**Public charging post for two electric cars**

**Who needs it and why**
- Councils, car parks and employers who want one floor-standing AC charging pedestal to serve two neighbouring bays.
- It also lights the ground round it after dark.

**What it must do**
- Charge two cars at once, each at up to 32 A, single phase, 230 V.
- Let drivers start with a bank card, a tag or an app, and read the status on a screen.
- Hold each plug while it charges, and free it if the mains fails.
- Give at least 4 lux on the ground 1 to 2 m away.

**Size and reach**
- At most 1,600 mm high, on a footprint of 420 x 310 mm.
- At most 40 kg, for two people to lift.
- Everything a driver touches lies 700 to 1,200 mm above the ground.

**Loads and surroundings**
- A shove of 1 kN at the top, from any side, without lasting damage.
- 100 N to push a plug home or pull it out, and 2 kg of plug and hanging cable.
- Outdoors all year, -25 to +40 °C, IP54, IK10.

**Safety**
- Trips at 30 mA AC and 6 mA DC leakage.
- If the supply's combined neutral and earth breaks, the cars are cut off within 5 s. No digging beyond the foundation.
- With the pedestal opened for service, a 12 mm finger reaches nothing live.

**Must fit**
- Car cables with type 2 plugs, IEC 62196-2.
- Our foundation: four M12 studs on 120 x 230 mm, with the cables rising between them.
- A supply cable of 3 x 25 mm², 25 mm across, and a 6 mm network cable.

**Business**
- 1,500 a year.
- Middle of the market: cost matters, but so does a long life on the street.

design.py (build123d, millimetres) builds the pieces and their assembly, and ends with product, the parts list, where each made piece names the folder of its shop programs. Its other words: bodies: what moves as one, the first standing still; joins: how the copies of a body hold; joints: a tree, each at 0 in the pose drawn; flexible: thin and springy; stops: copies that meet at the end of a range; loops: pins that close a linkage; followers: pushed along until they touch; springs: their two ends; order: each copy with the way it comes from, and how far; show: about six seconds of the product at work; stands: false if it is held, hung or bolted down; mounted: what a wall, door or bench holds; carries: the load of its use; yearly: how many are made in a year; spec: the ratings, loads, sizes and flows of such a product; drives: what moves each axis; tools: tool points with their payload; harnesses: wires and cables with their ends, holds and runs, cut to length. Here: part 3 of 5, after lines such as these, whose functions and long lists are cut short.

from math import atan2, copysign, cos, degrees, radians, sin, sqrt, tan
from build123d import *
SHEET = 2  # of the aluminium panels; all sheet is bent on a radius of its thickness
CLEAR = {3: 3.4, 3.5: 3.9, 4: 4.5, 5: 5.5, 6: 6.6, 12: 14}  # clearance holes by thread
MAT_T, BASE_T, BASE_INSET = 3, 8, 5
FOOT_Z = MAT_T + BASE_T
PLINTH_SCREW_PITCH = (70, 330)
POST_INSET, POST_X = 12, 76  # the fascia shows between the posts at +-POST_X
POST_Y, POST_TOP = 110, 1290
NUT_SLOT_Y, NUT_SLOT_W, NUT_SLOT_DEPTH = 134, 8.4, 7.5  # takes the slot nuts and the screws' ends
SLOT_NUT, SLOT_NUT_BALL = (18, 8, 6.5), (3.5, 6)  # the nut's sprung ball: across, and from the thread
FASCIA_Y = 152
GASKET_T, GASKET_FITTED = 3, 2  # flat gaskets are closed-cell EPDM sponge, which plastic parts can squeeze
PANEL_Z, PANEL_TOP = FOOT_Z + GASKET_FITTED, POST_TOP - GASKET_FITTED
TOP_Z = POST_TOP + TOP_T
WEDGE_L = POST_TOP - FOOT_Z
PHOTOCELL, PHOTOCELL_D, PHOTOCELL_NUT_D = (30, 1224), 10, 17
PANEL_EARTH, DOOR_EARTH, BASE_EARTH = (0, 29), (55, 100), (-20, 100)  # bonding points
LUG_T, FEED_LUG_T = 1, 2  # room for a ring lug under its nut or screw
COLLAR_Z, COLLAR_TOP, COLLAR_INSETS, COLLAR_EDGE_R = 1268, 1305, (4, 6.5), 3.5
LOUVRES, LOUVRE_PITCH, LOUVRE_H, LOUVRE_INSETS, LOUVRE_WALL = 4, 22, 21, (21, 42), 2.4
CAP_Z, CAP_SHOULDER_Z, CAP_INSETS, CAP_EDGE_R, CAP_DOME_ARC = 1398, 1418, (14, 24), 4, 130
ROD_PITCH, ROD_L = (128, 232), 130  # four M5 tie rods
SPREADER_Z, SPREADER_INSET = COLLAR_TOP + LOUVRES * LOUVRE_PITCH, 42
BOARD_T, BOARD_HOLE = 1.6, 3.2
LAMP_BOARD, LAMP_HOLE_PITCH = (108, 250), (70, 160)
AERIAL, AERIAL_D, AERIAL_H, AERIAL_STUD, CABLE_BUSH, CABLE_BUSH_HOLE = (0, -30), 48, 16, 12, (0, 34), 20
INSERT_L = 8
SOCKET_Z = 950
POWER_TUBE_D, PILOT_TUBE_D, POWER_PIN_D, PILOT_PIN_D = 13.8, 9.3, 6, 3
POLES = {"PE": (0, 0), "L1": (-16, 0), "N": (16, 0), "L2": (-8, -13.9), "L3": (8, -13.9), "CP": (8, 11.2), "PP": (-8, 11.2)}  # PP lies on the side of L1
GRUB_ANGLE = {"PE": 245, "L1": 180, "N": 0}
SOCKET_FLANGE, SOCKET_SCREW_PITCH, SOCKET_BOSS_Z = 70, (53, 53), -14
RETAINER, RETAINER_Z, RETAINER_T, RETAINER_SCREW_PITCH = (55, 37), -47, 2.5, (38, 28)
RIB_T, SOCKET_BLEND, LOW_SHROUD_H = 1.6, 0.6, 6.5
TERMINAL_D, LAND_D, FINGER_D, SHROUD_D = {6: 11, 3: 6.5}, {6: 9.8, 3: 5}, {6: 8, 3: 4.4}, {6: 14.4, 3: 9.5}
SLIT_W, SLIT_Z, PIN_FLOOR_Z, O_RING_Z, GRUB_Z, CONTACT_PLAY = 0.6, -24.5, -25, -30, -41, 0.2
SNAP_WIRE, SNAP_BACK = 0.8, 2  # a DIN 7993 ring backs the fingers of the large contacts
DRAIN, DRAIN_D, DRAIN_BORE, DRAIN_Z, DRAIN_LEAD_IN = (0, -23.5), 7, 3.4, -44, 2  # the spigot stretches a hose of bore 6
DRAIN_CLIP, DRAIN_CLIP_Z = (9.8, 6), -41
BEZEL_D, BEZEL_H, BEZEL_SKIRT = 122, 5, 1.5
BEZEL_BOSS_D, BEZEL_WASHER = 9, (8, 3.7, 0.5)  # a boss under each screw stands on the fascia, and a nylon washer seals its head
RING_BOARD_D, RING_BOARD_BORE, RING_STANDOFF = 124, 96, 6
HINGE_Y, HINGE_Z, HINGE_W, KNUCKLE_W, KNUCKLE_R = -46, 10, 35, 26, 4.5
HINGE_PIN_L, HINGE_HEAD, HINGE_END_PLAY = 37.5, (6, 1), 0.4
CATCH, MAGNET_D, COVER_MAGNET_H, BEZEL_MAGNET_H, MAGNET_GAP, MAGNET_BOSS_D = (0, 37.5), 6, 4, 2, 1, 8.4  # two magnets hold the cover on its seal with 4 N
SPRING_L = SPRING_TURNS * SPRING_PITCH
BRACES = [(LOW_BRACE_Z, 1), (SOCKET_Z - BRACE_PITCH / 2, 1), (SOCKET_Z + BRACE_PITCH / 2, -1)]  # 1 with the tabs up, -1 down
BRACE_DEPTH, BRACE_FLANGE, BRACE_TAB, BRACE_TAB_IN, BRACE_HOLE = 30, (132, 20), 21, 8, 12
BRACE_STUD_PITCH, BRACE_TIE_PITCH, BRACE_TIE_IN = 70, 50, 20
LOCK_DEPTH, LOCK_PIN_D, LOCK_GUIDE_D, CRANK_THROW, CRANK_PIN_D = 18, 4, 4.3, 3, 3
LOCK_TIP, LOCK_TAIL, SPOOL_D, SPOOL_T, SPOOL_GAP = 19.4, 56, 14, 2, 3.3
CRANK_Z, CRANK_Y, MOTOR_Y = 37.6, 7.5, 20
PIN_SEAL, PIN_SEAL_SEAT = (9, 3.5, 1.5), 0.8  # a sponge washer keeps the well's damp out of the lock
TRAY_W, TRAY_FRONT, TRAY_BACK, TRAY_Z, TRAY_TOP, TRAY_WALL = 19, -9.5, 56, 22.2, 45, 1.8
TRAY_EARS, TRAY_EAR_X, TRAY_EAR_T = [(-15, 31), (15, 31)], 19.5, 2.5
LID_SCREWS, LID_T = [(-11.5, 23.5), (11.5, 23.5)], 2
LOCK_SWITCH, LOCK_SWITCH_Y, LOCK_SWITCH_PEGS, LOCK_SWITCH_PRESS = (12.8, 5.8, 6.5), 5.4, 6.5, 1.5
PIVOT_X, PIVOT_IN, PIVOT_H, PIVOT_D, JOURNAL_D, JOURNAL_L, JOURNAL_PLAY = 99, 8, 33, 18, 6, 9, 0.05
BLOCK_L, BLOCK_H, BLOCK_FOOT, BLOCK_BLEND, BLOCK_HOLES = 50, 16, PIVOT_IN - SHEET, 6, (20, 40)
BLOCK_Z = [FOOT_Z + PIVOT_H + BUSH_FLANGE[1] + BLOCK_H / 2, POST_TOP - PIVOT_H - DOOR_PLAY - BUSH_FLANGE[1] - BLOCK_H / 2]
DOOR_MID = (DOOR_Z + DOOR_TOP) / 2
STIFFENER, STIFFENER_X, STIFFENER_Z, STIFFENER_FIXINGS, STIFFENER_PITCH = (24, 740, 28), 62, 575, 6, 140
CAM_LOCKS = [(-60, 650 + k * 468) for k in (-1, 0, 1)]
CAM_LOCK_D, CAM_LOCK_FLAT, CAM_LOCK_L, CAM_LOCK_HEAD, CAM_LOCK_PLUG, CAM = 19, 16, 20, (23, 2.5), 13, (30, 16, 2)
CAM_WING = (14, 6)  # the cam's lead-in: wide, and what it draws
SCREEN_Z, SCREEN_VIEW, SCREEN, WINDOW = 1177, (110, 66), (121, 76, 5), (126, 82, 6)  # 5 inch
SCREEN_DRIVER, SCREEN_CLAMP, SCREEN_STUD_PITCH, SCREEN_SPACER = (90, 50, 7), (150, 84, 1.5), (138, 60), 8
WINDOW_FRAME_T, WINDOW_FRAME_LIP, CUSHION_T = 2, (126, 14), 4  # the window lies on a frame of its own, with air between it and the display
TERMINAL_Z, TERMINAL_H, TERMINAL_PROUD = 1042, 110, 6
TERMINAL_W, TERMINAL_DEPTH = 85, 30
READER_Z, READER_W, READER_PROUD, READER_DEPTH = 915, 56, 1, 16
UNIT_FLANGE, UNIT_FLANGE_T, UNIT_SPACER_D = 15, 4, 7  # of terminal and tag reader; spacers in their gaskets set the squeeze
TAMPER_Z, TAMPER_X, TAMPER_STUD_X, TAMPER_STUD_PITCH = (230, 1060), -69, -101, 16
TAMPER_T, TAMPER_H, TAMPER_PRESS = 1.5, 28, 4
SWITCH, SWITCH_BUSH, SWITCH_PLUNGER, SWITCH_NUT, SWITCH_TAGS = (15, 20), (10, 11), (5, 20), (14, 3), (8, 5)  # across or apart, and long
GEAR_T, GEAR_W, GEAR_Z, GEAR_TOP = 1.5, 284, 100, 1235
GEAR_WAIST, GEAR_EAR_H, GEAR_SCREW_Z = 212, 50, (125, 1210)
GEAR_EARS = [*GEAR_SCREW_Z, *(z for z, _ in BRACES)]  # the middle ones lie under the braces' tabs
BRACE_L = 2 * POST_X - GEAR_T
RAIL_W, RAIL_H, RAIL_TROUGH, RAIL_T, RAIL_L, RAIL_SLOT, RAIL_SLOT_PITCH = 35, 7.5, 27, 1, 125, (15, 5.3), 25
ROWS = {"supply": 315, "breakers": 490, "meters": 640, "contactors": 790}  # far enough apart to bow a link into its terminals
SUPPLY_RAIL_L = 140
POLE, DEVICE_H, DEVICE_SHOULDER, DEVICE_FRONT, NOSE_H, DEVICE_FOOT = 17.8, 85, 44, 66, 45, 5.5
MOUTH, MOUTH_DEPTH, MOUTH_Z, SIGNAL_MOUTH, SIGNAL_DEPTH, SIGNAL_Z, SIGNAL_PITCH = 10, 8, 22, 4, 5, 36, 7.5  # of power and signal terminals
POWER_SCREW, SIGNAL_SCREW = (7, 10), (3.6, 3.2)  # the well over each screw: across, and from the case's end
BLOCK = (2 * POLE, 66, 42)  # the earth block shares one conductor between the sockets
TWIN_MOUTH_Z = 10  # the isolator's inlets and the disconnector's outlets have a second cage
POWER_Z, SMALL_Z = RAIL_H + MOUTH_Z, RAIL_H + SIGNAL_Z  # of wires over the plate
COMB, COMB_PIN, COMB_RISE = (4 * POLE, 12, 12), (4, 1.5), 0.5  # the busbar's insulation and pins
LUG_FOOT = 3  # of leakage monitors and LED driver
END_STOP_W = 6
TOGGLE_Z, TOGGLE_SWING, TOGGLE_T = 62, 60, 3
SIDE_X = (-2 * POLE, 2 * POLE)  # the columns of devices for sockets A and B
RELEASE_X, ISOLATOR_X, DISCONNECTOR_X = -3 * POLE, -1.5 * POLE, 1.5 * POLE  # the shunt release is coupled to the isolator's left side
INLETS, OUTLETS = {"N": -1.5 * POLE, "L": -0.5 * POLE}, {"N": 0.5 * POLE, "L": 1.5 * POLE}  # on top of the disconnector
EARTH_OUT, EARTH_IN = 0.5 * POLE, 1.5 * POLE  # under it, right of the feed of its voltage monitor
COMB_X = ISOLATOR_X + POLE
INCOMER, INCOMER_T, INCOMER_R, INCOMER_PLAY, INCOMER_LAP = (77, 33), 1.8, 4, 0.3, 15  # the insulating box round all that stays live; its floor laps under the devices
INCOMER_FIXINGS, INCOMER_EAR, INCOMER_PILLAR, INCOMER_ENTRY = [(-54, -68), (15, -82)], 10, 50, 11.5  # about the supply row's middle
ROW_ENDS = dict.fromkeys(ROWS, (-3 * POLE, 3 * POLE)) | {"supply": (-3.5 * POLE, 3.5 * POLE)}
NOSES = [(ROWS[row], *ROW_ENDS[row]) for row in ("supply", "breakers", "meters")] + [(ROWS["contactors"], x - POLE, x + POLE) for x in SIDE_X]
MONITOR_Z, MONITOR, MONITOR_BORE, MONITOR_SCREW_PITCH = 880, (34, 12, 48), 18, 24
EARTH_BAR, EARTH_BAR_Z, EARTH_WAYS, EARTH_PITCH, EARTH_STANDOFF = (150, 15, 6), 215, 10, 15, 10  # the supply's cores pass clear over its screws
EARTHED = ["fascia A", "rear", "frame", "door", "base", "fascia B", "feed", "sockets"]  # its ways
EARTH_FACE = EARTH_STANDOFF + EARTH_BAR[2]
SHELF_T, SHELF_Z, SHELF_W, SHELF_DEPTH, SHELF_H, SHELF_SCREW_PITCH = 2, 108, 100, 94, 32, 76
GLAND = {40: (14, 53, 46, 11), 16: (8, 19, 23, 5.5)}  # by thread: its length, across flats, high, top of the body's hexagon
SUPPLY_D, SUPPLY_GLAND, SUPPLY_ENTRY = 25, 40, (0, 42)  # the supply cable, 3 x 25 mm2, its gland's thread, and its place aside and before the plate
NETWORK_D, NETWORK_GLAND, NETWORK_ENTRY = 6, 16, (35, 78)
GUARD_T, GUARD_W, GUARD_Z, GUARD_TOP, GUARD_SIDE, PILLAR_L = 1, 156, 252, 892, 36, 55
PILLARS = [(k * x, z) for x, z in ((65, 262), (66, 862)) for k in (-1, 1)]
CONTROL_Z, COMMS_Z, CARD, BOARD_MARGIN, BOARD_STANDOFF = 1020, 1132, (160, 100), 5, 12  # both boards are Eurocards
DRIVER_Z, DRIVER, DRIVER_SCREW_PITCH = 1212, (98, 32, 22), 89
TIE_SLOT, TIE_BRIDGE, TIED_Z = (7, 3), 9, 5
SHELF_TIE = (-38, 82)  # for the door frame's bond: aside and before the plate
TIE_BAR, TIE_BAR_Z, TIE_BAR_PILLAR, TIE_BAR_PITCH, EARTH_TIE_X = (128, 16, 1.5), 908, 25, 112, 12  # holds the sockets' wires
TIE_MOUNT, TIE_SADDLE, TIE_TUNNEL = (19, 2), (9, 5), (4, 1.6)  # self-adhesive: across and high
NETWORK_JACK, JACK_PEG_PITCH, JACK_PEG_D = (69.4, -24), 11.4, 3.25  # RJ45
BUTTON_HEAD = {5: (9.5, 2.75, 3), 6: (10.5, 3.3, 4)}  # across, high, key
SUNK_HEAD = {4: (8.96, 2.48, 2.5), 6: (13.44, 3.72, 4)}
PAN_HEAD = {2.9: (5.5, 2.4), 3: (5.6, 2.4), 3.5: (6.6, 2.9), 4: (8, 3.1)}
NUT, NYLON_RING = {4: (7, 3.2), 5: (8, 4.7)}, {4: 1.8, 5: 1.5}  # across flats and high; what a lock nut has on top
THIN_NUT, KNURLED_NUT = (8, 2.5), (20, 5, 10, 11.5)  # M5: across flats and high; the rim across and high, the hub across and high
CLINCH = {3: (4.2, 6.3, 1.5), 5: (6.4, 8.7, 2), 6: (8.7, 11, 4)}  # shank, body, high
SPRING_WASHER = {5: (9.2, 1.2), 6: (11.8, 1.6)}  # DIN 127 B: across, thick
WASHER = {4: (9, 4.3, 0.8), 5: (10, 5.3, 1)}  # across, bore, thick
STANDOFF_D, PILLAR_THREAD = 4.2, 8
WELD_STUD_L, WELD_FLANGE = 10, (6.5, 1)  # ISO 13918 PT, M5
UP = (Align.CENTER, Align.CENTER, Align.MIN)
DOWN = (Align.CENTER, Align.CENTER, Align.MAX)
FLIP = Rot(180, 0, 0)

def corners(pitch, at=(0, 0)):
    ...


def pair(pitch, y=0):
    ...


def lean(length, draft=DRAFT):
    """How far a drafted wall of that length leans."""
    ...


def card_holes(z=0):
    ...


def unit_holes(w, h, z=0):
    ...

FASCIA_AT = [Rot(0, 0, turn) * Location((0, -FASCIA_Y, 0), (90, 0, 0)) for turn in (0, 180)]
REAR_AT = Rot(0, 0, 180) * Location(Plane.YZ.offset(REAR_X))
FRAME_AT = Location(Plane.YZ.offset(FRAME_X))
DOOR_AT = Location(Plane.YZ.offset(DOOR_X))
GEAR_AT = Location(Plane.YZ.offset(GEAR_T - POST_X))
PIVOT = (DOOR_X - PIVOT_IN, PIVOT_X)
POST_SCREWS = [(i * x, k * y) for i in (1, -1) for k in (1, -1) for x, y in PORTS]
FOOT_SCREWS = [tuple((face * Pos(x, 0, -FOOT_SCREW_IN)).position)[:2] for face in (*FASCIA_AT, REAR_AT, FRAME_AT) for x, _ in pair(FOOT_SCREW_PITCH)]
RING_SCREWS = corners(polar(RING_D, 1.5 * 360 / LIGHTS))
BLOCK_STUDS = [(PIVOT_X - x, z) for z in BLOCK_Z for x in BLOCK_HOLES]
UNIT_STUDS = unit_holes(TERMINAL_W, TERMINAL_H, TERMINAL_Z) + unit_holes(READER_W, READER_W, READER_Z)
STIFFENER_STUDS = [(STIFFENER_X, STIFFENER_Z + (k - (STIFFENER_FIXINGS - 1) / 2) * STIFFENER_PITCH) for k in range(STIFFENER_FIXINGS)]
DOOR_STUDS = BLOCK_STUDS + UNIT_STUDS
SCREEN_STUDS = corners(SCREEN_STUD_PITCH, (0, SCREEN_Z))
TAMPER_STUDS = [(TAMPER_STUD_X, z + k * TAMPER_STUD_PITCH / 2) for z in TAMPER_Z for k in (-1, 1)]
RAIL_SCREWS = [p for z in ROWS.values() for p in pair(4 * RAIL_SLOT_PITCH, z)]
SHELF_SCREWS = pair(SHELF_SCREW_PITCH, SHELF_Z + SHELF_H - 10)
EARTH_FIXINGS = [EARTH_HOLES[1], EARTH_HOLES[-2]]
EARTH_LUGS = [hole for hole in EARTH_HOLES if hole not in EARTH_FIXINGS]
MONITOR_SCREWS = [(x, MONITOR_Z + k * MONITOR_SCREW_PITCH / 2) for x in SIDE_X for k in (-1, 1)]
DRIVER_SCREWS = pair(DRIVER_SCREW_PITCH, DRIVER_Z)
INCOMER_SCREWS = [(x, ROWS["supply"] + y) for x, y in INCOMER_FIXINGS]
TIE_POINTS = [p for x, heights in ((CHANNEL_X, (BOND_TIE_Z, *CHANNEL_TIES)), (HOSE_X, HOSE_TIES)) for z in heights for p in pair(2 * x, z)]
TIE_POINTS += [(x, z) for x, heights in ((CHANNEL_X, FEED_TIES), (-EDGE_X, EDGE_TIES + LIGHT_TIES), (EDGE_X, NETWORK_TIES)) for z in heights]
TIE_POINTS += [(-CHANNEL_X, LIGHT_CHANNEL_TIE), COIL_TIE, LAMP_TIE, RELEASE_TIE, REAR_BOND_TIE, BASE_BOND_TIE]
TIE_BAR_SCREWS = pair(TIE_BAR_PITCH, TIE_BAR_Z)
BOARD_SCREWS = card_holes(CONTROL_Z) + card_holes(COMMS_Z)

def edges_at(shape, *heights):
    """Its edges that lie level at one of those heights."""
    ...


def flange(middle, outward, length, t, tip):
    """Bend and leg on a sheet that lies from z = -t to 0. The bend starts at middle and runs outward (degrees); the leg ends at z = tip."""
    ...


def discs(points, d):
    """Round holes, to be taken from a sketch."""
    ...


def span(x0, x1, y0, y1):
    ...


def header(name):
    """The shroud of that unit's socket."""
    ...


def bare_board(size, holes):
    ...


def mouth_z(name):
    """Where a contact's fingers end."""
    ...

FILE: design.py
def make_cam_lock_plug():
    root, (length, wide, thick), (wing, draw) = -CAM_LOCK_L - 0.2, CAM, CAM_WING
    with BuildPart() as plug:
        with Locations((0, 0, CAM_LOCK_HEAD[1])):
            Cylinder(CAM_LOCK_PLUG / 2, CAM_LOCK_HEAD[1] - root, align=DOWN)
            Box(2.3, 7.8, 16.5, align=DOWN, mode=Mode.SUBTRACT)  # keyway
        with BuildSketch(Plane.XY.offset(root)):
            Circle(wide / 2)
            add(span(0, wide / 2 + 2, -wide / 2, wide / 2))
        extrude(amount=-thick)
        with BuildSketch(Plane.YZ.offset(length)):  # a wing on its leading edge draws the door in from the seal's free height
            with Locations((0, root)):
                Polygon((wide / 2, 0), (0, 0), (-wing, -draw), (-wing, -draw - thick), (0, -thick), (wide / 2, -thick), align=None)
        extrude(amount=length - wide / 2 - 2, dir=(-1, 0, 0))
        with BuildSketch(Plane.XY.offset(root - thick)):
            RegularPolygon(4, 6, major_radius=False)
        extrude(amount=-3.5)
    return plug.part


def make_screen_window():
    with BuildPart() as window:
        with BuildSketch():
            RectangleRounded(*WINDOW[:2], 3)
        extrude(amount=-WINDOW[2])
    return window.part


def make_screen_gasket():
    with BuildPart() as gasket:
        with BuildSketch():
            RectangleRounded(*WINDOW[:2], 3)
            RectangleRounded(SCREEN_VIEW[0] + 1, SCREEN_VIEW[1] + 1, 2, mode=Mode.SUBTRACT)
        extrude(amount=-GASKET_T)
    return gasket.part


def make_window_frame():
    """It backs the window all round, and leads a blow into the door's studs."""
    lip_l, lip = WINDOW_FRAME_LIP
    with BuildPart() as frame:
        with BuildSketch():
            RectangleRounded(SCREEN_CLAMP[0], WINDOW[1], 5)
            RectangleRounded(SCREEN_VIEW[0] + 1, SCREEN_VIEW[1] + 1, 2, mode=Mode.SUBTRACT)
            add(discs(corners(SCREEN_STUD_PITCH), CLEAR[4]), mode=Mode.SUBTRACT)
        extrude(amount=-WINDOW_FRAME_T)
        for k in (-1, 1):
            add(flange((0, k * WINDOW[1] / 2), 90 * k, lip_l, WINDOW_FRAME_T, -lip))
    return frame.part


def make_screen_cushion():
    with BuildPart() as cushion:
        with BuildSketch():
            RectangleRounded(*SCREEN[:2], 2)
            RectangleRounded(SCREEN_VIEW[0] + 3, SCREEN_VIEW[1] + 2, 2, mode=Mode.SUBTRACT)
        extrude(amount=-CUSHION_T)
    return cushion.part


def make_screen():
    with BuildPart() as screen:
        Box(*SCREEN, align=DOWN)
        Box(*SCREEN_DRIVER[:2], SCREEN[2] + SCREEN_DRIVER[2], align=DOWN)
        add(header("Screen"))
    return screen.part


def make_screen_clamp():
    with BuildPart() as clamp:
        with BuildSketch():
            RectangleRounded(*SCREEN_CLAMP[:2], 5)
            RectangleRounded(SCREEN_DRIVER[0] + 0.4, SCREEN_DRIVER[1] + 0.4, 0.5, mode=Mode.SUBTRACT)  # locates the screen by its driver
            add(discs(corners(SCREEN_STUD_PITCH), CLEAR[4]), mode=Mode.SUBTRACT)
        extrude(amount=-SCREEN_CLAMP[2])
    return clamp.part


def unit_flange(w, h):
    with BuildSketch() as outline:
        RectangleRounded(w + 2 * UNIT_FLANGE, h + UNIT_FLANGE, 6)
        add(discs(unit_holes(w, h), CLEAR[4]), mode=Mode.SUBTRACT)
    return outline.sketch


def unit_gasket(w, h):
    with BuildPart() as gasket:
        with BuildSketch():
            add(unit_flange(w, h))
            RectangleRounded(w + 1, h + 1, 6.5, mode=Mode.SUBTRACT)
            add(discs(unit_holes(w, h), UNIT_SPACER_D), mode=Mode.SUBTRACT)
        extrude(amount=-GASKET_T)
    return gasket.part


def make_terminal_gasket():
    return unit_gasket(TERMINAL_W, TERMINAL_H)


def make_reader_gasket():
    return unit_gasket(READER_W, READER_W)


def door_unit(name, w, h, proud, depth, fields):
    """A reader whose nose looks through the door; z = 0 is the front of its flange. fields: (y, wide, high) of what is sunk in its face."""
    front = GASKET_FITTED + SHEET + proud
    with BuildPart() as unit:
        with BuildSketch():
            RectangleRounded(w, h, 6)
        extrude(amount=front)
        fillet(unit.edges().group_by(Axis.Z)[-1], 0.8)
        extrude(unit_flange(w, h), amount=-UNIT_FLANGE_T)
        with BuildSketch():
            RectangleRounded(w - 6, h - 6, 4)
        extrude(amount=-depth)
        with BuildSketch(Plane.XY.offset(front)):
            for y, wide, high in fields:
                with Locations((0, y)):
                    RectangleRounded(wide, high, 3)
        extrude(amount=-0.4, mode=Mode.SUBTRACT)
        add(header(name))
    return unit.part


def make_payment_terminal():
    return door_unit("Payment terminal", TERMINAL_W, TERMINAL_H, TERMINAL_PROUD, TERMINAL_DEPTH, [(26, 64, 40), (-24, 64, 44)])


def make_tag_reader():
    return door_unit("Tag reader", READER_W, READER_W, READER_PROUD, READER_DEPTH, [(0, 42, 42)])


def make_tamper_bracket():
    """It lies behind the door frame, at z = 0, and holds its switch in the opening."""
    with BuildPart() as bracket:
        with BuildSketch() as outline:
            add(span(TAMPER_STUD_X - 6, TAMPER_X + SWITCH_BUSH[0], -TAMPER_H / 2, TAMPER_H / 2))
            fillet(outline.vertices(), 4)
            add(discs([(TAMPER_STUD_X, k * TAMPER_STUD_PITCH / 2) for k in (-1, 1)], CLEAR[4]), mode=Mode.SUBTRACT)
            add(discs([(TAMPER_X, 0)], SWITCH_BUSH[0] + 0.4), mode=Mode.SUBTRACT)
        extrude(amount=-TAMPER_T)
    return bracket.part


def make_tamper_switch():
    (body, body_l), (bush, bush_l), (plunger, plunger_l), (tags, tag_l) = SWITCH, SWITCH_BUSH, SWITCH_PLUNGER, SWITCH_TAGS
    with BuildPart() as case:
        Cylinder(body / 2, body_l, align=DOWN)
        Cylinder(bush / 2, bush_l, align=UP)
        with Locations((0, 0, bush_l)):
            Hole(plunger / 2 + 0.05, plunger_l)
        with Locations(*[(0, k * tags / 2, -body_l) for k in (-1, 1)]):
            Box(2.8, 0.5, tag_l, align=DOWN)
    return case.part


# ---------------------------------------------------------------- Gear plate and switchgear

def make_gear_plate():
    with BuildPart() as plate:
        with BuildSketch() as outline:
            add(span(-GEAR_WAIST / 2, GEAR_WAIST / 2, GEAR_Z, GEAR_TOP))
            with Locations(*[(0, z) for z in GEAR_EARS]):
                Rectangle(GEAR_W, GEAR_EAR_H)  # ears, bolted to the posts' slots
            fillet(outline.vertices(), 6)
            add(discs([p for z in GEAR_EARS for p in pair(2 * NUT_SLOT_Y, z)], CLEAR[6]), mode=Mode.SUBTRACT)
            add(discs(RAIL_SCREWS + SHELF_SCREWS + PILLARS + TIE_BAR_SCREWS, CLINCH[5][0]), mode=Mode.SUBTRACT)
            add(discs(EARTH_FIXINGS, CLINCH[6][0]), mode=Mode.SUBTRACT)
            add(discs(BOARD_SCREWS, STANDOFF_D), mode=Mode.SUBTRACT)
            add(discs(MONITOR_SCREWS + DRIVER_SCREWS + INCOMER_SCREWS, CLINCH[3][0]), mode=Mode.SUBTRACT)
            with Locations(*TIE_POINTS), Locations(*pair(TIE_BRIDGE)):
                SlotOverall(*TIE_SLOT, rotation=90, mode=Mode.SUBTRACT)
        extrude(amount=-GEAR_T)
    return plate.part


def make_gland_shelf():
    """z = 0 is the face that lies on the gear plate, y = 0 the shelf's underside."""
    with BuildPart() as shelf:
        with BuildSketch():
            add(span(-SHELF_W / 2, SHELF_W / 2, 2 * SHELF_T, SHELF_H))
            add(discs([(x, z - SHELF_Z) for x, z in SHELF_SCREWS], CLEAR[5]), mode=Mode.SUBTRACT)
        extrude(amount=SHELF_T)
        with Locations((0, 0, SHELF_T)):
            add(flange((0, 2 * SHELF_T), -90, SHELF_W, SHELF_T, SHELF_DEPTH - SHELF_T))
        fillet(edges_at(shelf, SHELF_DEPTH).filter_by(Axis.Y) + shelf.edges().filter_by(Axis.Z).group_by(Axis.Y)[-1], 5)
        for (aside, out), d in ((SUPPLY_ENTRY, SUPPLY_GLAND), (NETWORK_ENTRY, NETWORK_GLAND)):
            with Locations(Location((aside, 0, out), (90, 0, 0))):
                Cylinder(d / 2 + 0.15, 4 * SHELF_T, mode=Mode.SUBTRACT)  # gland holes M40 and M16, EN 62444
        with BuildSketch(Plane.XZ):
            with Locations(SHELF_TIE), Locations(*pair(TIE_BRIDGE)):
                SlotOverall(*TIE_SLOT, rotation=90)
        extrude(amount=-SHELF_T, mode=Mode.SUBTRACT)
    return shelf.part


def make_guard():
    half = GUARD_W / 2 - 2 * GUARD_T
    with BuildPart() as guard:
        with BuildSketch():
            add(span(-half, half, GUARD_Z, GUARD_TOP))
            add(discs(PILLARS, 6), mode=Mode.SUBTRACT)
            for z, left, right in NOSES:
                with Locations(((left + right) / 2, z)):
                    RectangleRounded(right - left + 1, NOSE_H + 1, 0.5, mode=Mode.SUBTRACT)  # DIN 43880 window
        extrude(amount=-GUARD_T)
        for x, outward in ((half, 0), (-half, 180)):
            add(flange((x, (GUARD_Z + GUARD_TOP) / 2), outward, GUARD_TOP - GUARD_Z, GUARD_T, -GUARD_SIDE))
    return guard.part


def make_tie_bar():
    with BuildPart() as bar:
        with BuildSketch():
            RectangleRounded(*TIE_BAR[:2], 4)
            add(discs(pair(TIE_BAR_PITCH), CLEAR[5]), mode=Mode.SUBTRACT)
            with Locations(*pair(2 * EARTH_TIE_X), *pair(2 * SIDE_X[1])), Locations(*pair(TIE_BRIDGE)):
                SlotOverall(*TIE_SLOT, rotation=90, mode=Mode.SUBTRACT)
        extrude(amount=TIE_BAR[2])
    return bar.part


def make_earth_bar():
    with BuildPart() as bar:
        Box(*EARTH_BAR, align=UP)
        for points, d in ((EARTH_FIXINGS, CLEAR[6]), (EARTH_LUGS, 6)):  # the ways are tapped M6
            with Locations(*[(x, 0, EARTH_BAR[2]) for x, _ in points]):
                Hole(d / 2)
    return bar.part


def make_din_rail(length):
    """z = 0 is its back."""
    with BuildPart() as rail:
        with BuildSketch(Plane.YZ):
            add(span(-RAIL_TROUGH / 2, RAIL_TROUGH / 2, 0, RAIL_H))
            add(span(-RAIL_W / 2, RAIL_W / 2, RAIL_H - RAIL_T, RAIL_H))
            add(span(RAIL_T - RAIL_TROUGH / 2, RAIL_TROUGH / 2 - RAIL_T, RAIL_T, RAIL_H), mode=Mode.SUBTRACT)
        extrude(amount=length / 2, both=True)
        with BuildSketch():
            with GridLocations(RAIL_SLOT_PITCH, 0, length // RAIL_SLOT_PITCH, 1):
                SlotOverall(*RAIL_SLOT)
        extrude(amount=RAIL_T, mode=Mode.SUBTRACT)
    return rail.part


def rail_case(w, h, depth):
    """A case with a DIN foot; z = 0 is the rail's face."""
    with BuildPart() as case:
        with BuildSketch(Plane.YZ):
            add(span(-h / 2, h / 2, -DEVICE_FOOT, depth))
            add(span(1.5 - RAIL_W / 2, RAIL_W / 2 - 1.5, -DEVICE_FOOT, 0), mode=Mode.SUBTRACT)
            add(span(-RAIL_W / 2 - 0.1, RAIL_W / 2 + 0.1, -RAIL_T - 0.2, 0), mode=Mode.SUBTRACT)
        extrude(amount=w / 2, both=True)
    return case.part


def terminal_screws(points, d):
    """Wells in a device's shoulder, each over the slotted head of a terminal's screw."""
    with BuildPart() as wells:
        with Locations(*[(x, y, DEVICE_SHOULDER - 5) for x, y in points]):
            Cylinder(d / 2, 5, align=UP)
            Cylinder(d / 2 - 0.4, 1.5, align=UP, mode=Mode.SUBTRACT)
            Box(d - 0.4, d / 7, 1.5, align=UP)
    return wells.part


def modular_device(poles, toggle=False, window=None, button=None, signals=(), power=None, twins=(), latches=(0,)):
    """A DIN 43880 case. signals, power, twins: (x, 1 above or -1 below) of its small and large terminals and its rear cages; as a rule each pole has two large ones."""
    if power is None:
        power = [((n - (poles - 1) / 2) * POLE, k) for n in range(poles) for k in (-1, 1)]
    with BuildPart() as case:
        add(rail_case(poles * POLE, DEVICE_H, DEVICE_SHOULDER))
        Box(poles * POLE, NOSE_H, DEVICE_FRONT, align=UP)
        chamfer(edges_at(case, DEVICE_FRONT), 0.6)
        for places, size, depth, z, screw in ((power, MOUTH, MOUTH_DEPTH, MOUTH_Z, POWER_SCREW), (signals, SIGNAL_MOUTH, SIGNAL_DEPTH, SIGNAL_Z, SIGNAL_SCREW)):
            if places:
                with Locations(*[(x, k * DEVICE_H / 2, z) for x, k in places]):
                    Box(size, 2 * depth, size, mode=Mode.SUBTRACT)
                add(terminal_screws([(x, k * (DEVICE_H / 2 - screw[1])) for x, k in places], screw[0]), mode=Mode.SUBTRACT)
        for x, k in twins:
            with Locations((x, k * DEVICE_H / 2, TWIN_MOUTH_Z)):
                Box(MOUTH, 2 * MOUTH_DEPTH, MOUTH, mode=Mode.SUBTRACT)
        with BuildSketch(*[Pos(x, -DEVICE_H / 2, -DEVICE_FOOT) for x in latches]):  # the tail of the rail latch, with its eye for a screwdriver
            Rectangle(9, 5, align=(Align.CENTER, Align.MAX))
            add(span(-2.5, 2.5, -3.5, -1.5), mode=Mode.SUBTRACT)
        extrude(amount=2.5)
        if window:
            with Locations((0, 6, DEVICE_FRONT)):
                Box(*window, 1, mode=Mode.SUBTRACT)
        if button:
            with BuildSketch(Pos(*button, DEVICE_FRONT)):
                RectangleRounded(8, 5, 1)
            extrude(amount=1.5)
        if toggle:
            half = radians(TOGGLE_SWING / 2)
            with Locations((0, 0, DEVICE_FRONT)):
                Box(poles * POLE - 5, 2 * (DEVICE_FRONT - TOGGLE_Z) * tan(half) + TOGGLE_T / cos(half), 8, align=DOWN, mode=Mode.SUBTRACT)
            with Locations(Location((0, 0, TOGGLE_Z), (0, 90, 0))):
                Cylinder(1.53, poles * POLE - 1.8, mode=Mode.SUBTRACT)
    return case.part


def make_toggle(poles):
    with BuildPart() as toggle:
        with BuildSketch(Plane.YZ):
            Circle(3.5)
            SlotCenterPoint((0, 6), (0, 12), TOGGLE_T)
        extrude(amount=poles * POLE / 2 - 2.6, both=True)
        Cylinder(1.5, poles * POLE - 2, rotation=(0, 90, 0))
    return toggle.part


def make_isolator():
    """The supply's cores enter its front cages underneath, and the lower comb its rear ones."""
    return modular_device(2, toggle=True, twins=pair(POLE, -1))


def make_breaker():
    return modular_device(1, toggle=True)


def make_rcbo():
    return modular_device(2, toggle=True, button=(-POLE / 2, 16))  # with its test button


def make_shunt_release():
    return modular_device(1, window=(8, 4), signals=pair(SIGNAL_PITCH, 1), power=())


def make_energy_meter():
    return modular_device(2, window=(28, 14), button=(POLE / 2, -12), signals=pair(SIGNAL_PITCH, 1))


def make_contactor():
    """Its small terminals are the coil's and those of the mirror contact, which is shut only while both poles are open."""
    return modular_device(2, window=(8, 4), signals=pair(SIGNAL_PITCH, 1) + pair(3 * SIGNAL_PITCH, 1))


def make_pen_disconnector():
    """N and L go in and out on top, where each outlet has two cages and two small terminals. The earth and its monitor's feed lie underneath."""
    power = [(x, 1) for x in (*INLETS.values(), *OUTLETS.values())] + [(EARTH_IN, -1), (EARTH_OUT, -1)]
    twins = [(x, 1) for x in OUTLETS.values()] + [(x, -1) for x in INLETS.values()]
    signals = [(x + aside, 1) for x in OUTLETS.values() for aside, _ in pair(SIGNAL_PITCH)]
    with BuildPart() as case:
        add(modular_device(4, window=(20, 5), button=(1.5 * POLE, -12), signals=signals, power=power, twins=twins, latches=(-1.5 * POLE, 1.5 * POLE)))
        add(terminal_screws([(x, POWER_SCREW[1] - DEVICE_H / 2) for x in INLETS.values()], POWER_SCREW[0]), mode=Mode.SUBTRACT)
    return case.part


def make_comb_busbar():
    """Two bars in one insulation, each with two pins; y = 0 is the devices' end, z = 0 the back of their cages."""
    wide, thick = COMB_PIN
    with BuildPart() as comb:
        with Locations((0, COMB_RISE, MOUTH)):
            Box(*COMB, align=(Align.CENTER, Align.MIN, Align.MAX))
        with Locations((0, COMB_RISE, 0)), GridLocations(POLE, 0, 4, 1):
            Box(wide, MOUTH_DEPTH + COMB_RISE, thick, align=(Align.CENTER, Align.MAX, Align.MIN))
    return comb.part


def incomer_half(field, face):
    """Box or cover: a plate that runs on into field, with its inner face at z = face, and three walls that reach to the supply cores' middle."""
    (wide, high), k = INCOMER, copysign(1, POWER_Z - face)
    end, tip = -DEVICE_H / 2 - INCOMER_PLAY, POWER_Z - k * INCOMER_PLAY / 2
    flare = lean(tip - face)

    def outline(inset, z):
        with BuildSketch(Pos(COMB_X, end, z), mode=Mode.PRIVATE) as room:
            RectangleRounded(wide - 2 * inset, 2 * (high - inset), INCOMER_R - inset)
        return room.sketch

    with BuildPart() as half:
        loft([outline(-flare, face), outline(0, tip)], ruled=True)
        loft([outline(RIB_T + flare, face), outline(RIB_T, tip)], ruled=True, mode=Mode.SUBTRACT)
        with BuildSketch(Plane.YZ):  # open toward the devices
            Polygon((end, face), (end - flare, tip), (0, tip), (0, face), align=None)
        extrude(amount=wide, both=True, mode=Mode.SUBTRACT)
        with Locations(*[Location((ISOLATOR_X + x, end - high, POWER_Z), (90, 0, 0)) for x, _ in pair(POLE)]):
            Cylinder(INCOMER_ENTRY / 2, 2 * INCOMER_R, mode=Mode.SUBTRACT)
        with BuildSketch(Plane.XY.offset(face)) as plate:
            add([field, span(COMB_X - wide / 2 - 1, COMB_X + wide / 2 + 1, end - high - 1, end + 1)])
            for (x, y), turn in zip(INCOMER_FIXINGS, (0, 90)):
                with Locations(Location((x, y), turn)):
                    add(span(-INCOMER_EAR / 2, INCOMER_EAR, -INCOMER_EAR / 2, INCOMER_EAR / 2))
            fillet(plate.vertices(), 1)
            add(discs(INCOMER_FIXINGS, CLEAR[3]), mode=Mode.SUBTRACT)
        extrude(amount=-k * INCOMER_T)
    return half.part


def make_incomer_box():
    """z = 0 is the gear plate's face, y = 0 the supply rail's middle."""
    return incomer_half(span(COMB_X - INCOMER[0] / 2 - 1, COMB_X + INCOMER[0] / 2 + 1, -DEVICE_H / 2, INCOMER_LAP - DEVICE_H / 2), INCOMER_T)


def make_incomer_cover():
    """It shuts the box, and runs on round the noses over every terminal screw of the supply row."""
    left, right = ROW_ENDS["supply"]
    with BuildSketch() as frame:
        Rectangle(SUPPLY_RAIL_L, DEVICE_H)
        Rectangle(right - left + 2, NOSE_H + 1, mode=Mode.SUBTRACT)
    return incomer_half(frame.sketch, INCOMER_T + INCOMER_PILLAR)


def make_power_supply():
    return modular_device(2, window=(4, 4), signals=pair(SIGNAL_PITCH, 1) + pair(SIGNAL_PITCH, -1), power=())


def make_earth_block():
    with BuildPart() as block:
        add(rail_case(*BLOCK))
        with Locations(*[(x, k * BLOCK[1] / 2, MOUTH_Z) for x, k in [(0, -1), *pair(POLE, 1)]]):
            Box(MOUTH, 2 * MOUTH_DEPTH, MOUTH, mode=Mode.SUBTRACT)
        with Locations((0, 0, BLOCK[2])):
            Box(BLOCK[0] - 4, BLOCK[1] - 8, 1, mode=Mode.SUBTRACT)  # its lid
    return block.part


def make_end_stop():
    return rail_case(END_STOP_W, NOSE_H, 28)


def make_leakage_monitor():
    w, thick, h = MONITOR
    with BuildPart() as monitor:
        Box(w, thick, h, align=UP)
        fillet(monitor.edges().filter_by(Axis.Y).group_by(Axis.Z)[-1], 12)
        with Locations(Location((0, 0, RAIL_H + MOUTH_Z), (90, 0, 0))):
            Cylinder(MONITOR_BORE / 2, thick, mode=Mode.SUBTRACT)
        with BuildSketch():
            SlotCenterToCenter(MONITOR_SCREW_PITCH, 9, rotation=90)
            add(discs([(0, k * MONITOR_SCREW_PITCH / 2) for k in (-1, 1)], CLEAR[3]), mode=Mode.SUBTRACT)
        extrude(amount=LUG_FOOT)
        add(header("Leakage monitor"))
    return monitor.part

def make_led_driver():
    length, w, h = DRIVER
    with BuildPart() as case:
        with BuildSketch():
            RectangleRounded(length - 18, w, 2)
        extrude(amount=h)
        with BuildSketch():
            RectangleRounded(length, 0.6 * w, 3)
            add(discs(pair(DRIVER_SCREW_PITCH), CLEAR[3]), mode=Mode.SUBTRACT)
        extrude(amount=LUG_FOOT)
    return case.part


def make_control_board():
    return bare_board(CARD, card_holes())


def make_communications_board():
    with BuildPart() as board:
        add(bare_board(CARD, card_holes()))
        with Locations(NETWORK_JACK), GridLocations(0, JACK_PEG_PITCH, 1, 2):
            Hole(JACK_PEG_D / 2)
    return board.part


def make_cable_gland(d, cable):
    """With its dome nut drawn up on the cable; the thread points to -z."""
    thread_l, across, high, body = GLAND[d]
    with BuildPart() as gland:
        Cylinder(0.48 * across, high, align=UP)
        fillet(gland.edges().group_by(Axis.Z)[-1], across / 6)
        add([hexagon(across, 1, body - 1), hexagon(across, body + 2, (high - body) / 2)])
        Cylinder(across / 2 - 0.1, 1, align=UP)  # its sealing ring
        Cylinder(d / 2, thread_l, align=DOWN)
        Hole(cable / 2)
    return gland.part


# ---------------------------------------------------------------- Standard parts

def hexagon(across, z, h):
    with BuildPart() as prism:
        with BuildSketch(Plane.XY.offset(z)):
            RegularPolygon(across / 2, 6, major_radius=False)
        extrude(amount=h)
    return prism.part


def make_button_screw(d, length):
    across, high, key = BUTTON_HEAD[d]
    with BuildPart() as screw:
        with BuildSketch(Plane.XZ):
            with BuildLine():
                Polyline((0.65 * key, high), (0, high), (0, -length), (d / 2, -length), (d / 2, 0), (across / 2, 0), (across / 2, 0.4))
                RadiusArc((across / 2, 0.4), (0.65 * key, high), -across / 2)
            make_face()
        revolve(axis=Axis.Z)
        add(hexagon(key, high, -0.7 * high), mode=Mode.SUBTRACT)
    return screw.part


def make_sunk_screw(d, length):
    across, high, key = SUNK_HEAD[d]
    with BuildPart() as screw:
        Cone(d / 2, across / 2, high, align=DOWN)
        Cylinder(d / 2, length, align=DOWN)
        add(hexagon(key, 0, -0.6 * high), mode=Mode.SUBTRACT)
    return screw.part


def make_pan_screw(d, length, pointed=False):
    across, high = PAN_HEAD[d]
    point = 0.8 * d if pointed else 0
    with BuildPart() as screw:
        Cylinder(across / 2, high, align=UP)
        fillet(screw.edges().group_by(Axis.Z)[-1], high / 2)
        Cylinder(d / 2, length - point, align=DOWN)
        if pointed:
            with Locations((0, 0, -length)):
                Cone(0.1 * d, d / 2, point, align=UP)
        with Locations(*[Location((0, 0, high), (0, 0, turn)) for turn in (0, 90)]):
            Box(0.5 * across, 0.2 * d, 0.6 * high, align=DOWN, mode=Mode.SUBTRACT)
    return screw.part


def make_set_screw(d, length):
    with BuildPart() as screw:
        Cylinder(d / 2, length, align=DOWN)
        chamfer(screw.edges().group_by(Axis.Z)[0], 0.45)
        add(hexagon(d / 2, 0, -0.4 * d), mode=Mode.SUBTRACT)
    return screw.part


def make_nut(d, size=None, insert=0):
    across, high = size or NUT[d]
    with BuildPart() as nut:
        add(hexagon(across, 0, high))
        if insert:
            Cylinder(0.46 * across, high + insert, align=UP)
        Hole(d / 2)
    return nut.part


def make_lock_nut(d):
    return make_nut(d, insert=NYLON_RING[d])


def make_knurled_nut():
    rim, rim_h, hub, high = KNURLED_NUT
    with BuildPart() as nut:
        Cylinder(hub / 2, high, align=UP)
        with Locations((0, 0, high)):
            Cylinder(rim / 2, rim_h, align=DOWN)
        Hole(2.5)
    return nut.part


def make_slot_nut():
    """Its sprung ball presses on the slot's floor, so that it stays where it is pushed to."""
    ball, aside = SLOT_NUT_BALL
    with BuildPart() as nut:
        Box(*SLOT_NUT, align=UP)
        chamfer(nut.edges().filter_by(Axis.X).group_by(Axis.Z)[-1], 1)
        Hole(2.5)
        with Locations((aside, 0, NUT_SLOT_DEPTH - ball / 2)):
            Sphere(ball / 2)
    return nut.part


def make_rod(d, length):
    with BuildPart() as rod:
        Cylinder(d / 2, length, align=UP)
        chamfer(rod.edges().group_by(Axis.Z)[-1], 0.1 * d)
    return rod.part


def make_weld_stud():
    with BuildPart() as stud:
        add(make_rod(5, WELD_STUD_L))
        Cylinder(WELD_FLANGE[0] / 2, WELD_FLANGE[1], align=UP)
    return stud.part


def make_tie_rod():
    with BuildPart() as rod:
        Cylinder(2.5, ROD_L, align=DOWN)
    return rod.part


def make_tube(outside, bore, length, align=UP):
    """A washer, spacer, standoff or insert."""
    with BuildPart() as tube:
        Cylinder(outside / 2, length, align=align)
        Hole(bore / 2)
    return tube.part


def make_spring_washer(d):
    """Pressed flat."""
    across, thick = SPRING_WASHER[d]
    with BuildPart() as washer:
        add(make_tube(across, d + 0.1, thick))
        with Locations(Location((across / 2, 0, thick / 2), (30, 0, 0))):
            Box(across - 2, 0.3, 4 * thick, mode=Mode.SUBTRACT)
    return washer.part


def make_magnet(high):
    with BuildPart() as magnet:
        Cylinder(MAGNET_D / 2, high, align=UP)
        chamfer(magnet.edges().filter_by(GeomType.CIRCLE), 0.2)
    return magnet.part


def make_o_ring(bore, cord):
    with BuildPart() as ring:
        Torus((bore + cord) / 2, cord / 2)
    return ring.part


def make_tie_mount():
    (across, thick), (saddle, high) = TIE_MOUNT, TIE_SADDLE
    with BuildPart() as mount:
        with BuildSketch():
            RectangleRounded(across, across, 2)
        extrude(amount=thick)
        Box(saddle, saddle, high, align=UP)
        with Locations(*[Location((0, 0, thick), (0, 0, turn)) for turn in (0, 90)]):
            Box(across, *TIE_TUNNEL, align=UP, mode=Mode.SUBTRACT)
    return mount.part


def make_clinch_nut(d):
    shank, across, high = CLINCH[d]
    with BuildPart() as nut:
        Cylinder(across / 2, high, align=UP)
        Cylinder(shank / 2, 0.9, align=DOWN)
        Hole(d / 2)
    return nut.part


def make_pillar(d, across, length, stud):
    with BuildPart() as pillar:
        add(hexagon(across, 0, length))
        Cylinder(d / 2, stud, align=DOWN)
        with Locations((0, 0, length)):
            Hole(d / 2, PILLAR_THREAD)
    return pillar.part


# ---------------------------------------------------------------- Where each copy stands

def spots(frame, points, z, turn=Rot()):
    return [frame * Pos(x, y, z) * turn for x, y in points]


def on_each(frames, points=((0, 0),), z=0, turn=Rot()):
    return [place for frame in frames for place in spots(frame, points, z, turn)]


WORLD = Location()
SOCKET_AT = on_each(FASCIA_AT, [(0, SOCKET_Z)])
LOCK_AT = on_each(SOCKET_AT, z=-LOCK_DEPTH, turn=Rot(-90, 0, 0))
MOTOR_AT = on_each(LOCK_AT, [(0, MOTOR_Y)], CRANK_Z, Rot(90, 0, 0))
HINGE_AT = on_each(SOCKET_AT, [(0, HINGE_Y)], HINGE_Z, Location(Plane.YZ))
ROW_AT = {row: GEAR_AT * Pos(0, z, RAIL_H) for row, z in ROWS.items()}
COLUMNS = [(x, 0) for x in SIDE_X]
RODS = corners(ROD_PITCH)
BONDS = on_each([*FASCIA_AT, REAR_AT], [PANEL_EARTH], 0, FLIP) + spots(DOOR_AT, [DOOR_EARTH], 0, FLIP) + spots(FRAME_AT, [PANEL_EARTH], 0, FLIP)
LEVEL = Rot(-90, 0, 0)  # from a panel's frame to one with z up
UNIT_Z = -SHEET - GASKET_FITTED
WINDOW_BACK_Z = -SHEET - SCREEN_SPACER - WINDOW_FRAME_T
CLAMP_Z = WINDOW_BACK_Z - SCREEN_SPACER
GLAND_AT, NETWORK_GLAND_AT = (GEAR_AT * Location((aside, SHELF_Z, out), (90, 0, 0)) for aside, out in (SUPPLY_ENTRY, NETWORK_ENTRY))
BRACE_AT = [Pos(GEAR_T / 2, 0) * face * Location(Plane((0, z - k * BRACE_HOLE, 0), x_dir=(k, 0, 0), z_dir=(0, k, 0))) for face in FASCIA_AT for z, k in BRACES]
BRACE_STUDS = on_each(BRACE_AT, pair(BRACE_STUD_PITCH, SHEET), -BRACE_HOLE, Rot(-90, 0, 0))
BRACE_BOLTS = [brace * Location((k * BRACE_L / 2, FASCIA_Y - NUT_SLOT_Y, BRACE_HOLE), (0, -90 * k, 0)) for brace in BRACE_AT for k in (-1, 1)]
TAMPER_AT = spots(FRAME_AT, [(TAMPER_X, z) for z in TAMPER_Z], -SHEET - TAMPER_T)
ON_LUGS = [GEAR_AT * Pos(*lug, EARTH_FACE + (FEED_LUG_T if name == "feed" else LUG_T)) for lug, name in zip(EARTH_LUGS, EARTHED)]
TOGGLE_ON = Location((0, 0, TOGGLE_Z), (-TOGGLE_SWING / 2, 0, 0))


def contacts(*names):
    return [socket * Location((*POLES[name], 0), (0, 0, GRUB_ANGLE.get(name, 0))) for socket in SOCKET_AT for name in names]


def wedges(face, seen):
    return [face * Location(Plane((k * seen / 2, FOOT_Z + WEDGE_L / 2, -SHEET), x_dir=(k, 0, 0), z_dir=(0, k, 0))) for k in (-1, 1)]


AT = {
    "Splash mat": [WORLD],
    "Base plate": [Pos(0, 0, MAT_T)],
    "Base earth screw": spots(WORLD, [BASE_EARTH], FOOT_Z + LUG_T + SPRING_WASHER[5][1]),
    "Base earth washer": spots(WORLD, [BASE_EARTH], FOOT_Z + LUG_T),
    "Plinth": [WORLD],
    "Plinth insert": spots(WORLD, corners(PLINTH_SCREW_PITCH), FOOT_Z, FLIP),
    "Plinth screw": spots(WORLD, corners(PLINTH_SCREW_PITCH), MAT_T, FLIP),
    "Corner post": [Location((0, 0, (FOOT_Z + POST_TOP) / 2), turn) for turn in ((0, 0, 0), (180, 0, 0), (0, 180, 0), (0, 0, 180))],
    "Post foot screw": spots(WORLD, POST_SCREWS, MAT_T, FLIP),
    "Post top screw": spots(WORLD, POST_SCREWS, TOP_Z),
    "Photocell fascia": FASCIA_AT[:1],
    "Fascia": FASCIA_AT[1:],
    "Fascia stud": BRACE_STUDS,
    "Fascia brace": BRACE_AT,
    "Fascia washer": on_each(BRACE_STUDS, z=SHEET),
    "Fascia nut": on_each(BRACE_STUDS, z=SHEET + WASHER[5][2]),
    "Brace screw": on_each(BRACE_BOLTS, z=SHEET + WASHER[5][2] + SPRING_WASHER[5][1]),
    "Brace spring washer": on_each(BRACE_BOLTS, z=SHEET + WASHER[5][2]),
    "Brace washer": on_each(BRACE_BOLTS, z=SHEET),
    "Rear panel": [REAR_AT],
    "Door frame": [FRAME_AT],
    "Panel seal": [place for face, half in zip((*FASCIA_AT, REAR_AT, FRAME_AT), (POST_X, POST_X, POST_Y, POST_Y)) for place in wedges(face, 2 * half)],
    "Fascia gasket": on_each(FASCIA_AT, [(0, FOOT_Z)], 0, LEVEL),
    "Panel gasket": on_each([REAR_AT, FRAME_AT], [(0, FOOT_Z)], 0, LEVEL),
    "Panel spacer": spots(WORLD, FOOT_SCREWS, FOOT_Z),
    "Fascia top seal": on_each(FASCIA_AT, [(0, POST_TOP)], -SHEET, LEVEL),
    "Panel top seal": on_each([REAR_AT, FRAME_AT], [(0, POST_TOP)], -SHEET, LEVEL),
    "Panel screw": spots(WORLD, FOOT_SCREWS, PANEL_Z + SHEET + SPRING_WASHER[5][1]),
    "Panel washer": spots(WORLD, FOOT_SCREWS, PANEL_Z + SHEET),
    "Earth stud": BONDS,
    "Earth nut": on_each(BONDS, z=SHEET + LUG_T + SPRING_WASHER[5][1]),
    "Earth washer": on_each(BONDS, z=SHEET + LUG_T),
    "Photocell": spots(FASCIA_AT[0], [PHOTOCELL], 0),
    "Photocell nut": spots(FASCIA_AT[0], [PHOTOCELL], 0),
    "Top plate": [Pos(0, 0, POST_TOP)],

    "Aerial": spots(WORLD, [AERIAL], TOP_Z),
    "Aerial nut": spots(WORLD, [AERIAL], POST_TOP, FLIP),
    "Cable bush": spots(WORLD, [CABLE_BUSH], TOP_Z),
    "Top gasket": [Pos(0, 0, TOP_Z)],
    "Collar": [Pos(0, 0, COLLAR_TOP)],
    "Collar nut": spots(WORLD, RODS, TOP_Z),
    "Collar gasket": [Pos(0, 0, COLLAR_TOP)],
    "Lens": [Pos(0, 0, COLLAR_TOP + GASKET_FITTED)],
    "Reflector louvre": [Pos(0, 0, COLLAR_TOP)],
    "Louvre": [Pos(0, 0, COLLAR_TOP + k * LOUVRE_PITCH) for k in range(1, LOUVRES)],
    "Heat spreader": [Pos(0, 0, SPREADER_Z)],
    "Lamp clinch nut": spots(WORLD, corners(LAMP_HOLE_PITCH), SPREADER_Z + SHEET),
    "Lamp board": [Location((0, 0, SPREADER_Z), (0, 180, 0))],
    "Lamp screw": spots(WORLD, corners(LAMP_HOLE_PITCH), SPREADER_Z - BOARD_T, FLIP),
    "Cap gasket": [Pos(0, 0, CAP_Z - GASKET_T)],
    "Cap": [Pos(0, 0, CAP_Z)],
    "Cap insert": spots(WORLD, RODS, SPREADER_Z + SHEET, FLIP),
    "Tie rod": spots(WORLD, RODS, SPREADER_Z + SHEET + INSERT_L),
    "Tie rod washer": spots(WORLD, RODS, POST_TOP, FLIP),
    "Tie rod nut": spots(WORLD, RODS, POST_TOP - SPRING_WASHER[5][1], FLIP),

    "Socket body": SOCKET_AT,
    "Earth contact": contacts("PE"),
    "Power contact": contacts("L1", "N"),
    "Pilot contact": contacts("CP", "PP"),
    "Contact spring": [place * Pos(0, 0, mouth_z(name) - SNAP_BACK) for place, name in zip(contacts(*GRUB_ANGLE), [*GRUB_ANGLE] * 2)],
    "Power contact O-ring": on_each(contacts(*GRUB_ANGLE), z=O_RING_Z),
    "Pilot contact O-ring": on_each(contacts("CP", "PP"), z=O_RING_Z),
    "Terminal screw": on_each(contacts(*GRUB_ANGLE), [(TERMINAL_D[POWER_PIN_D] / 2 + 1, 0)], GRUB_Z, Rot(0, 90, 0)),
    "Contact retainer": SOCKET_AT,
    "Retainer screw": on_each(SOCKET_AT, corners(RETAINER_SCREW_PITCH), RETAINER_Z - RETAINER_T, FLIP),
    "Drain clip": on_each(SOCKET_AT, [DRAIN], DRAIN_CLIP_Z),
    "Bezel gasket": SOCKET_AT,
    "Socket bezel": SOCKET_AT,
    "Light ring": SOCKET_AT,
    "Bezel washer": on_each(SOCKET_AT, corners(SOCKET_SCREW_PITCH), BEZEL_H),
    "Bezel screw": on_each(SOCKET_AT, corners(SOCKET_SCREW_PITCH), BEZEL_H + BEZEL_WASHER[2]),
    "Ring standoff": on_each(SOCKET_AT, RING_SCREWS, 0, FLIP),
    "Ring board": on_each(SOCKET_AT, z=-RING_STANDOFF - BOARD_T),
    "Ring screw": on_each(SOCKET_AT, RING_SCREWS, -RING_STANDOFF - BOARD_T, FLIP),
    "Socket cover": SOCKET_AT,
    "Cover seal": SOCKET_AT,
    "Cover magnet": on_each(SOCKET_AT, [CATCH], BEZEL_H + MAGNET_GAP),
    "Bezel magnet": on_each(SOCKET_AT, [CATCH], BEZEL_H - BEZEL_MAGNET_H),
    "Cover spring": on_each(HINGE_AT, z=-SPRING_L / 2),
    "Hinge pin": on_each(HINGE_AT, z=-HINGE_W / 2),
    "Hinge clip": on_each(HINGE_AT, z=HINGE_W / 2 + HINGE_END_PLAY),

    "Lock housing": LOCK_AT,
    "Lock housing screw": on_each(SOCKET_AT, TRAY_EARS, SOCKET_BOSS_Z - TRAY_EAR_T, FLIP),
    "Lock lid": LOCK_AT,
    "Lock lid screw": on_each(LOCK_AT, LID_SCREWS, TRAY_TOP + LID_T),
    "Lock pin": LOCK_AT,
    "Lock pin seal": on_each(LOCK_AT, z=TRAY_Z + PIN_SEAL_SEAT),
    "Lock crank": MOTOR_AT,
    "Lock motor": MOTOR_AT,
    "Lock motor shaft": MOTOR_AT,
    "Lock switch": on_each(LOCK_AT, [(0, LOCK_SWITCH_Y)], TRAY_Z + TRAY_WALL),
    "Lock switch plunger": on_each(LOCK_AT, [(0, LOCK_SWITCH_Y)], CRANK_Z - CRANK_THROW - SPOOL_GAP / 2 - SPOOL_T + LOCK_SWITCH_PRESS),

    "Door": [DOOR_AT],
    "Door stiffener": spots(DOOR_AT, [(STIFFENER_X, STIFFENER_Z)], -SHEET),
    "Stiffener stud": spots(DOOR_AT, STIFFENER_STUDS, 0, FLIP),
    "Stiffener nut": spots(DOOR_AT, STIFFENER_STUDS, -2 * SHEET, FLIP),
    "Door seal": spots(FRAME_AT, [(0, DOOR_MID)], 0),
    "Pivot pin": spots(WORLD, [PIVOT], FOOT_Z) + spots(WORLD, [PIVOT], POST_TOP, FLIP),
    "Pivot foot screw": spots(WORLD, [PIVOT], MAT_T, FLIP),
    "Pivot top screw": spots(WORLD, [PIVOT], TOP_Z + SPRING_WASHER[6][1]),
    "Pivot washer": spots(WORLD, [PIVOT], TOP_Z),
    "Pivot block": spots(DOOR_AT, [(PIVOT_X, z) for z in BLOCK_Z], -PIVOT_IN),
    "Pivot bush": spots(WORLD, [PIVOT], BLOCK_Z[0] - BLOCK_H / 2, FLIP) + spots(WORLD, [PIVOT], BLOCK_Z[1] + BLOCK_H / 2),
    "Door stud": spots(DOOR_AT, DOOR_STUDS, 0, FLIP),
    "Pivot block nut": spots(DOOR_AT, BLOCK_STUDS, -SHEET - BLOCK_FOOT, FLIP),
    "Cam lock barrel": spots(DOOR_AT, CAM_LOCKS, 0, Rot(0, 0, 180)),
    "Cam lock plug": spots(DOOR_AT, CAM_LOCKS, 0, Rot(0, 0, 180)),
    "Cam lock nut": spots(DOOR_AT, CAM_LOCKS, -SHEET, FLIP),
    "Screen gasket": spots(DOOR_AT, [(0, SCREEN_Z)], -SHEET),
    "Screen window": spots(DOOR_AT, [(0, SCREEN_Z)], UNIT_Z),
    "Window frame": spots(DOOR_AT, [(0, SCREEN_Z)], -SHEET - SCREEN_SPACER),
    "Screen cushion": spots(DOOR_AT, [(0, SCREEN_Z)], WINDOW_BACK_Z),
    "Screen": spots(DOOR_AT, [(0, SCREEN_Z)], CLAMP_Z + SCREEN[2]),
    "Screen clamp": spots(DOOR_AT, [(0, SCREEN_Z)], CLAMP_Z),
    "Screen stud": spots(DOOR_AT, SCREEN_STUDS, 0, FLIP),
    "Screen spacer": spots(DOOR_AT, SCREEN_STUDS, -SHEET, FLIP) + spots(DOOR_AT, SCREEN_STUDS, WINDOW_BACK_Z, FLIP),
    "Screen nut": spots(DOOR_AT, SCREEN_STUDS, CLAMP_Z - SCREEN_CLAMP[2], FLIP),
    "Terminal gasket": spots(DOOR_AT, [(0, TERMINAL_Z)], -SHEET),
    "Payment terminal": spots(DOOR_AT, [(0, TERMINAL_Z)], UNIT_Z),
    "Reader gasket": spots(DOOR_AT, [(0, READER_Z)], -SHEET),
    "Tag reader": spots(DOOR_AT, [(0, READER_Z)], UNIT_Z),
    "Reader spacer": spots(DOOR_AT, UNIT_STUDS, -SHEET, FLIP),
    "Reader nut": spots(DOOR_AT, UNIT_STUDS, UNIT_Z - UNIT_FLANGE_T, FLIP),
    "Tamper bracket": spots(FRAME_AT, [(0, z) for z in TAMPER_Z], -SHEET),
    "Tamper stud": spots(FRAME_AT, TAMPER_STUDS, 0, FLIP),
    "Tamper nut": spots(FRAME_AT, TAMPER_STUDS, -SHEET - TAMPER_T, FLIP),
    "Tamper switch": TAMPER_AT,
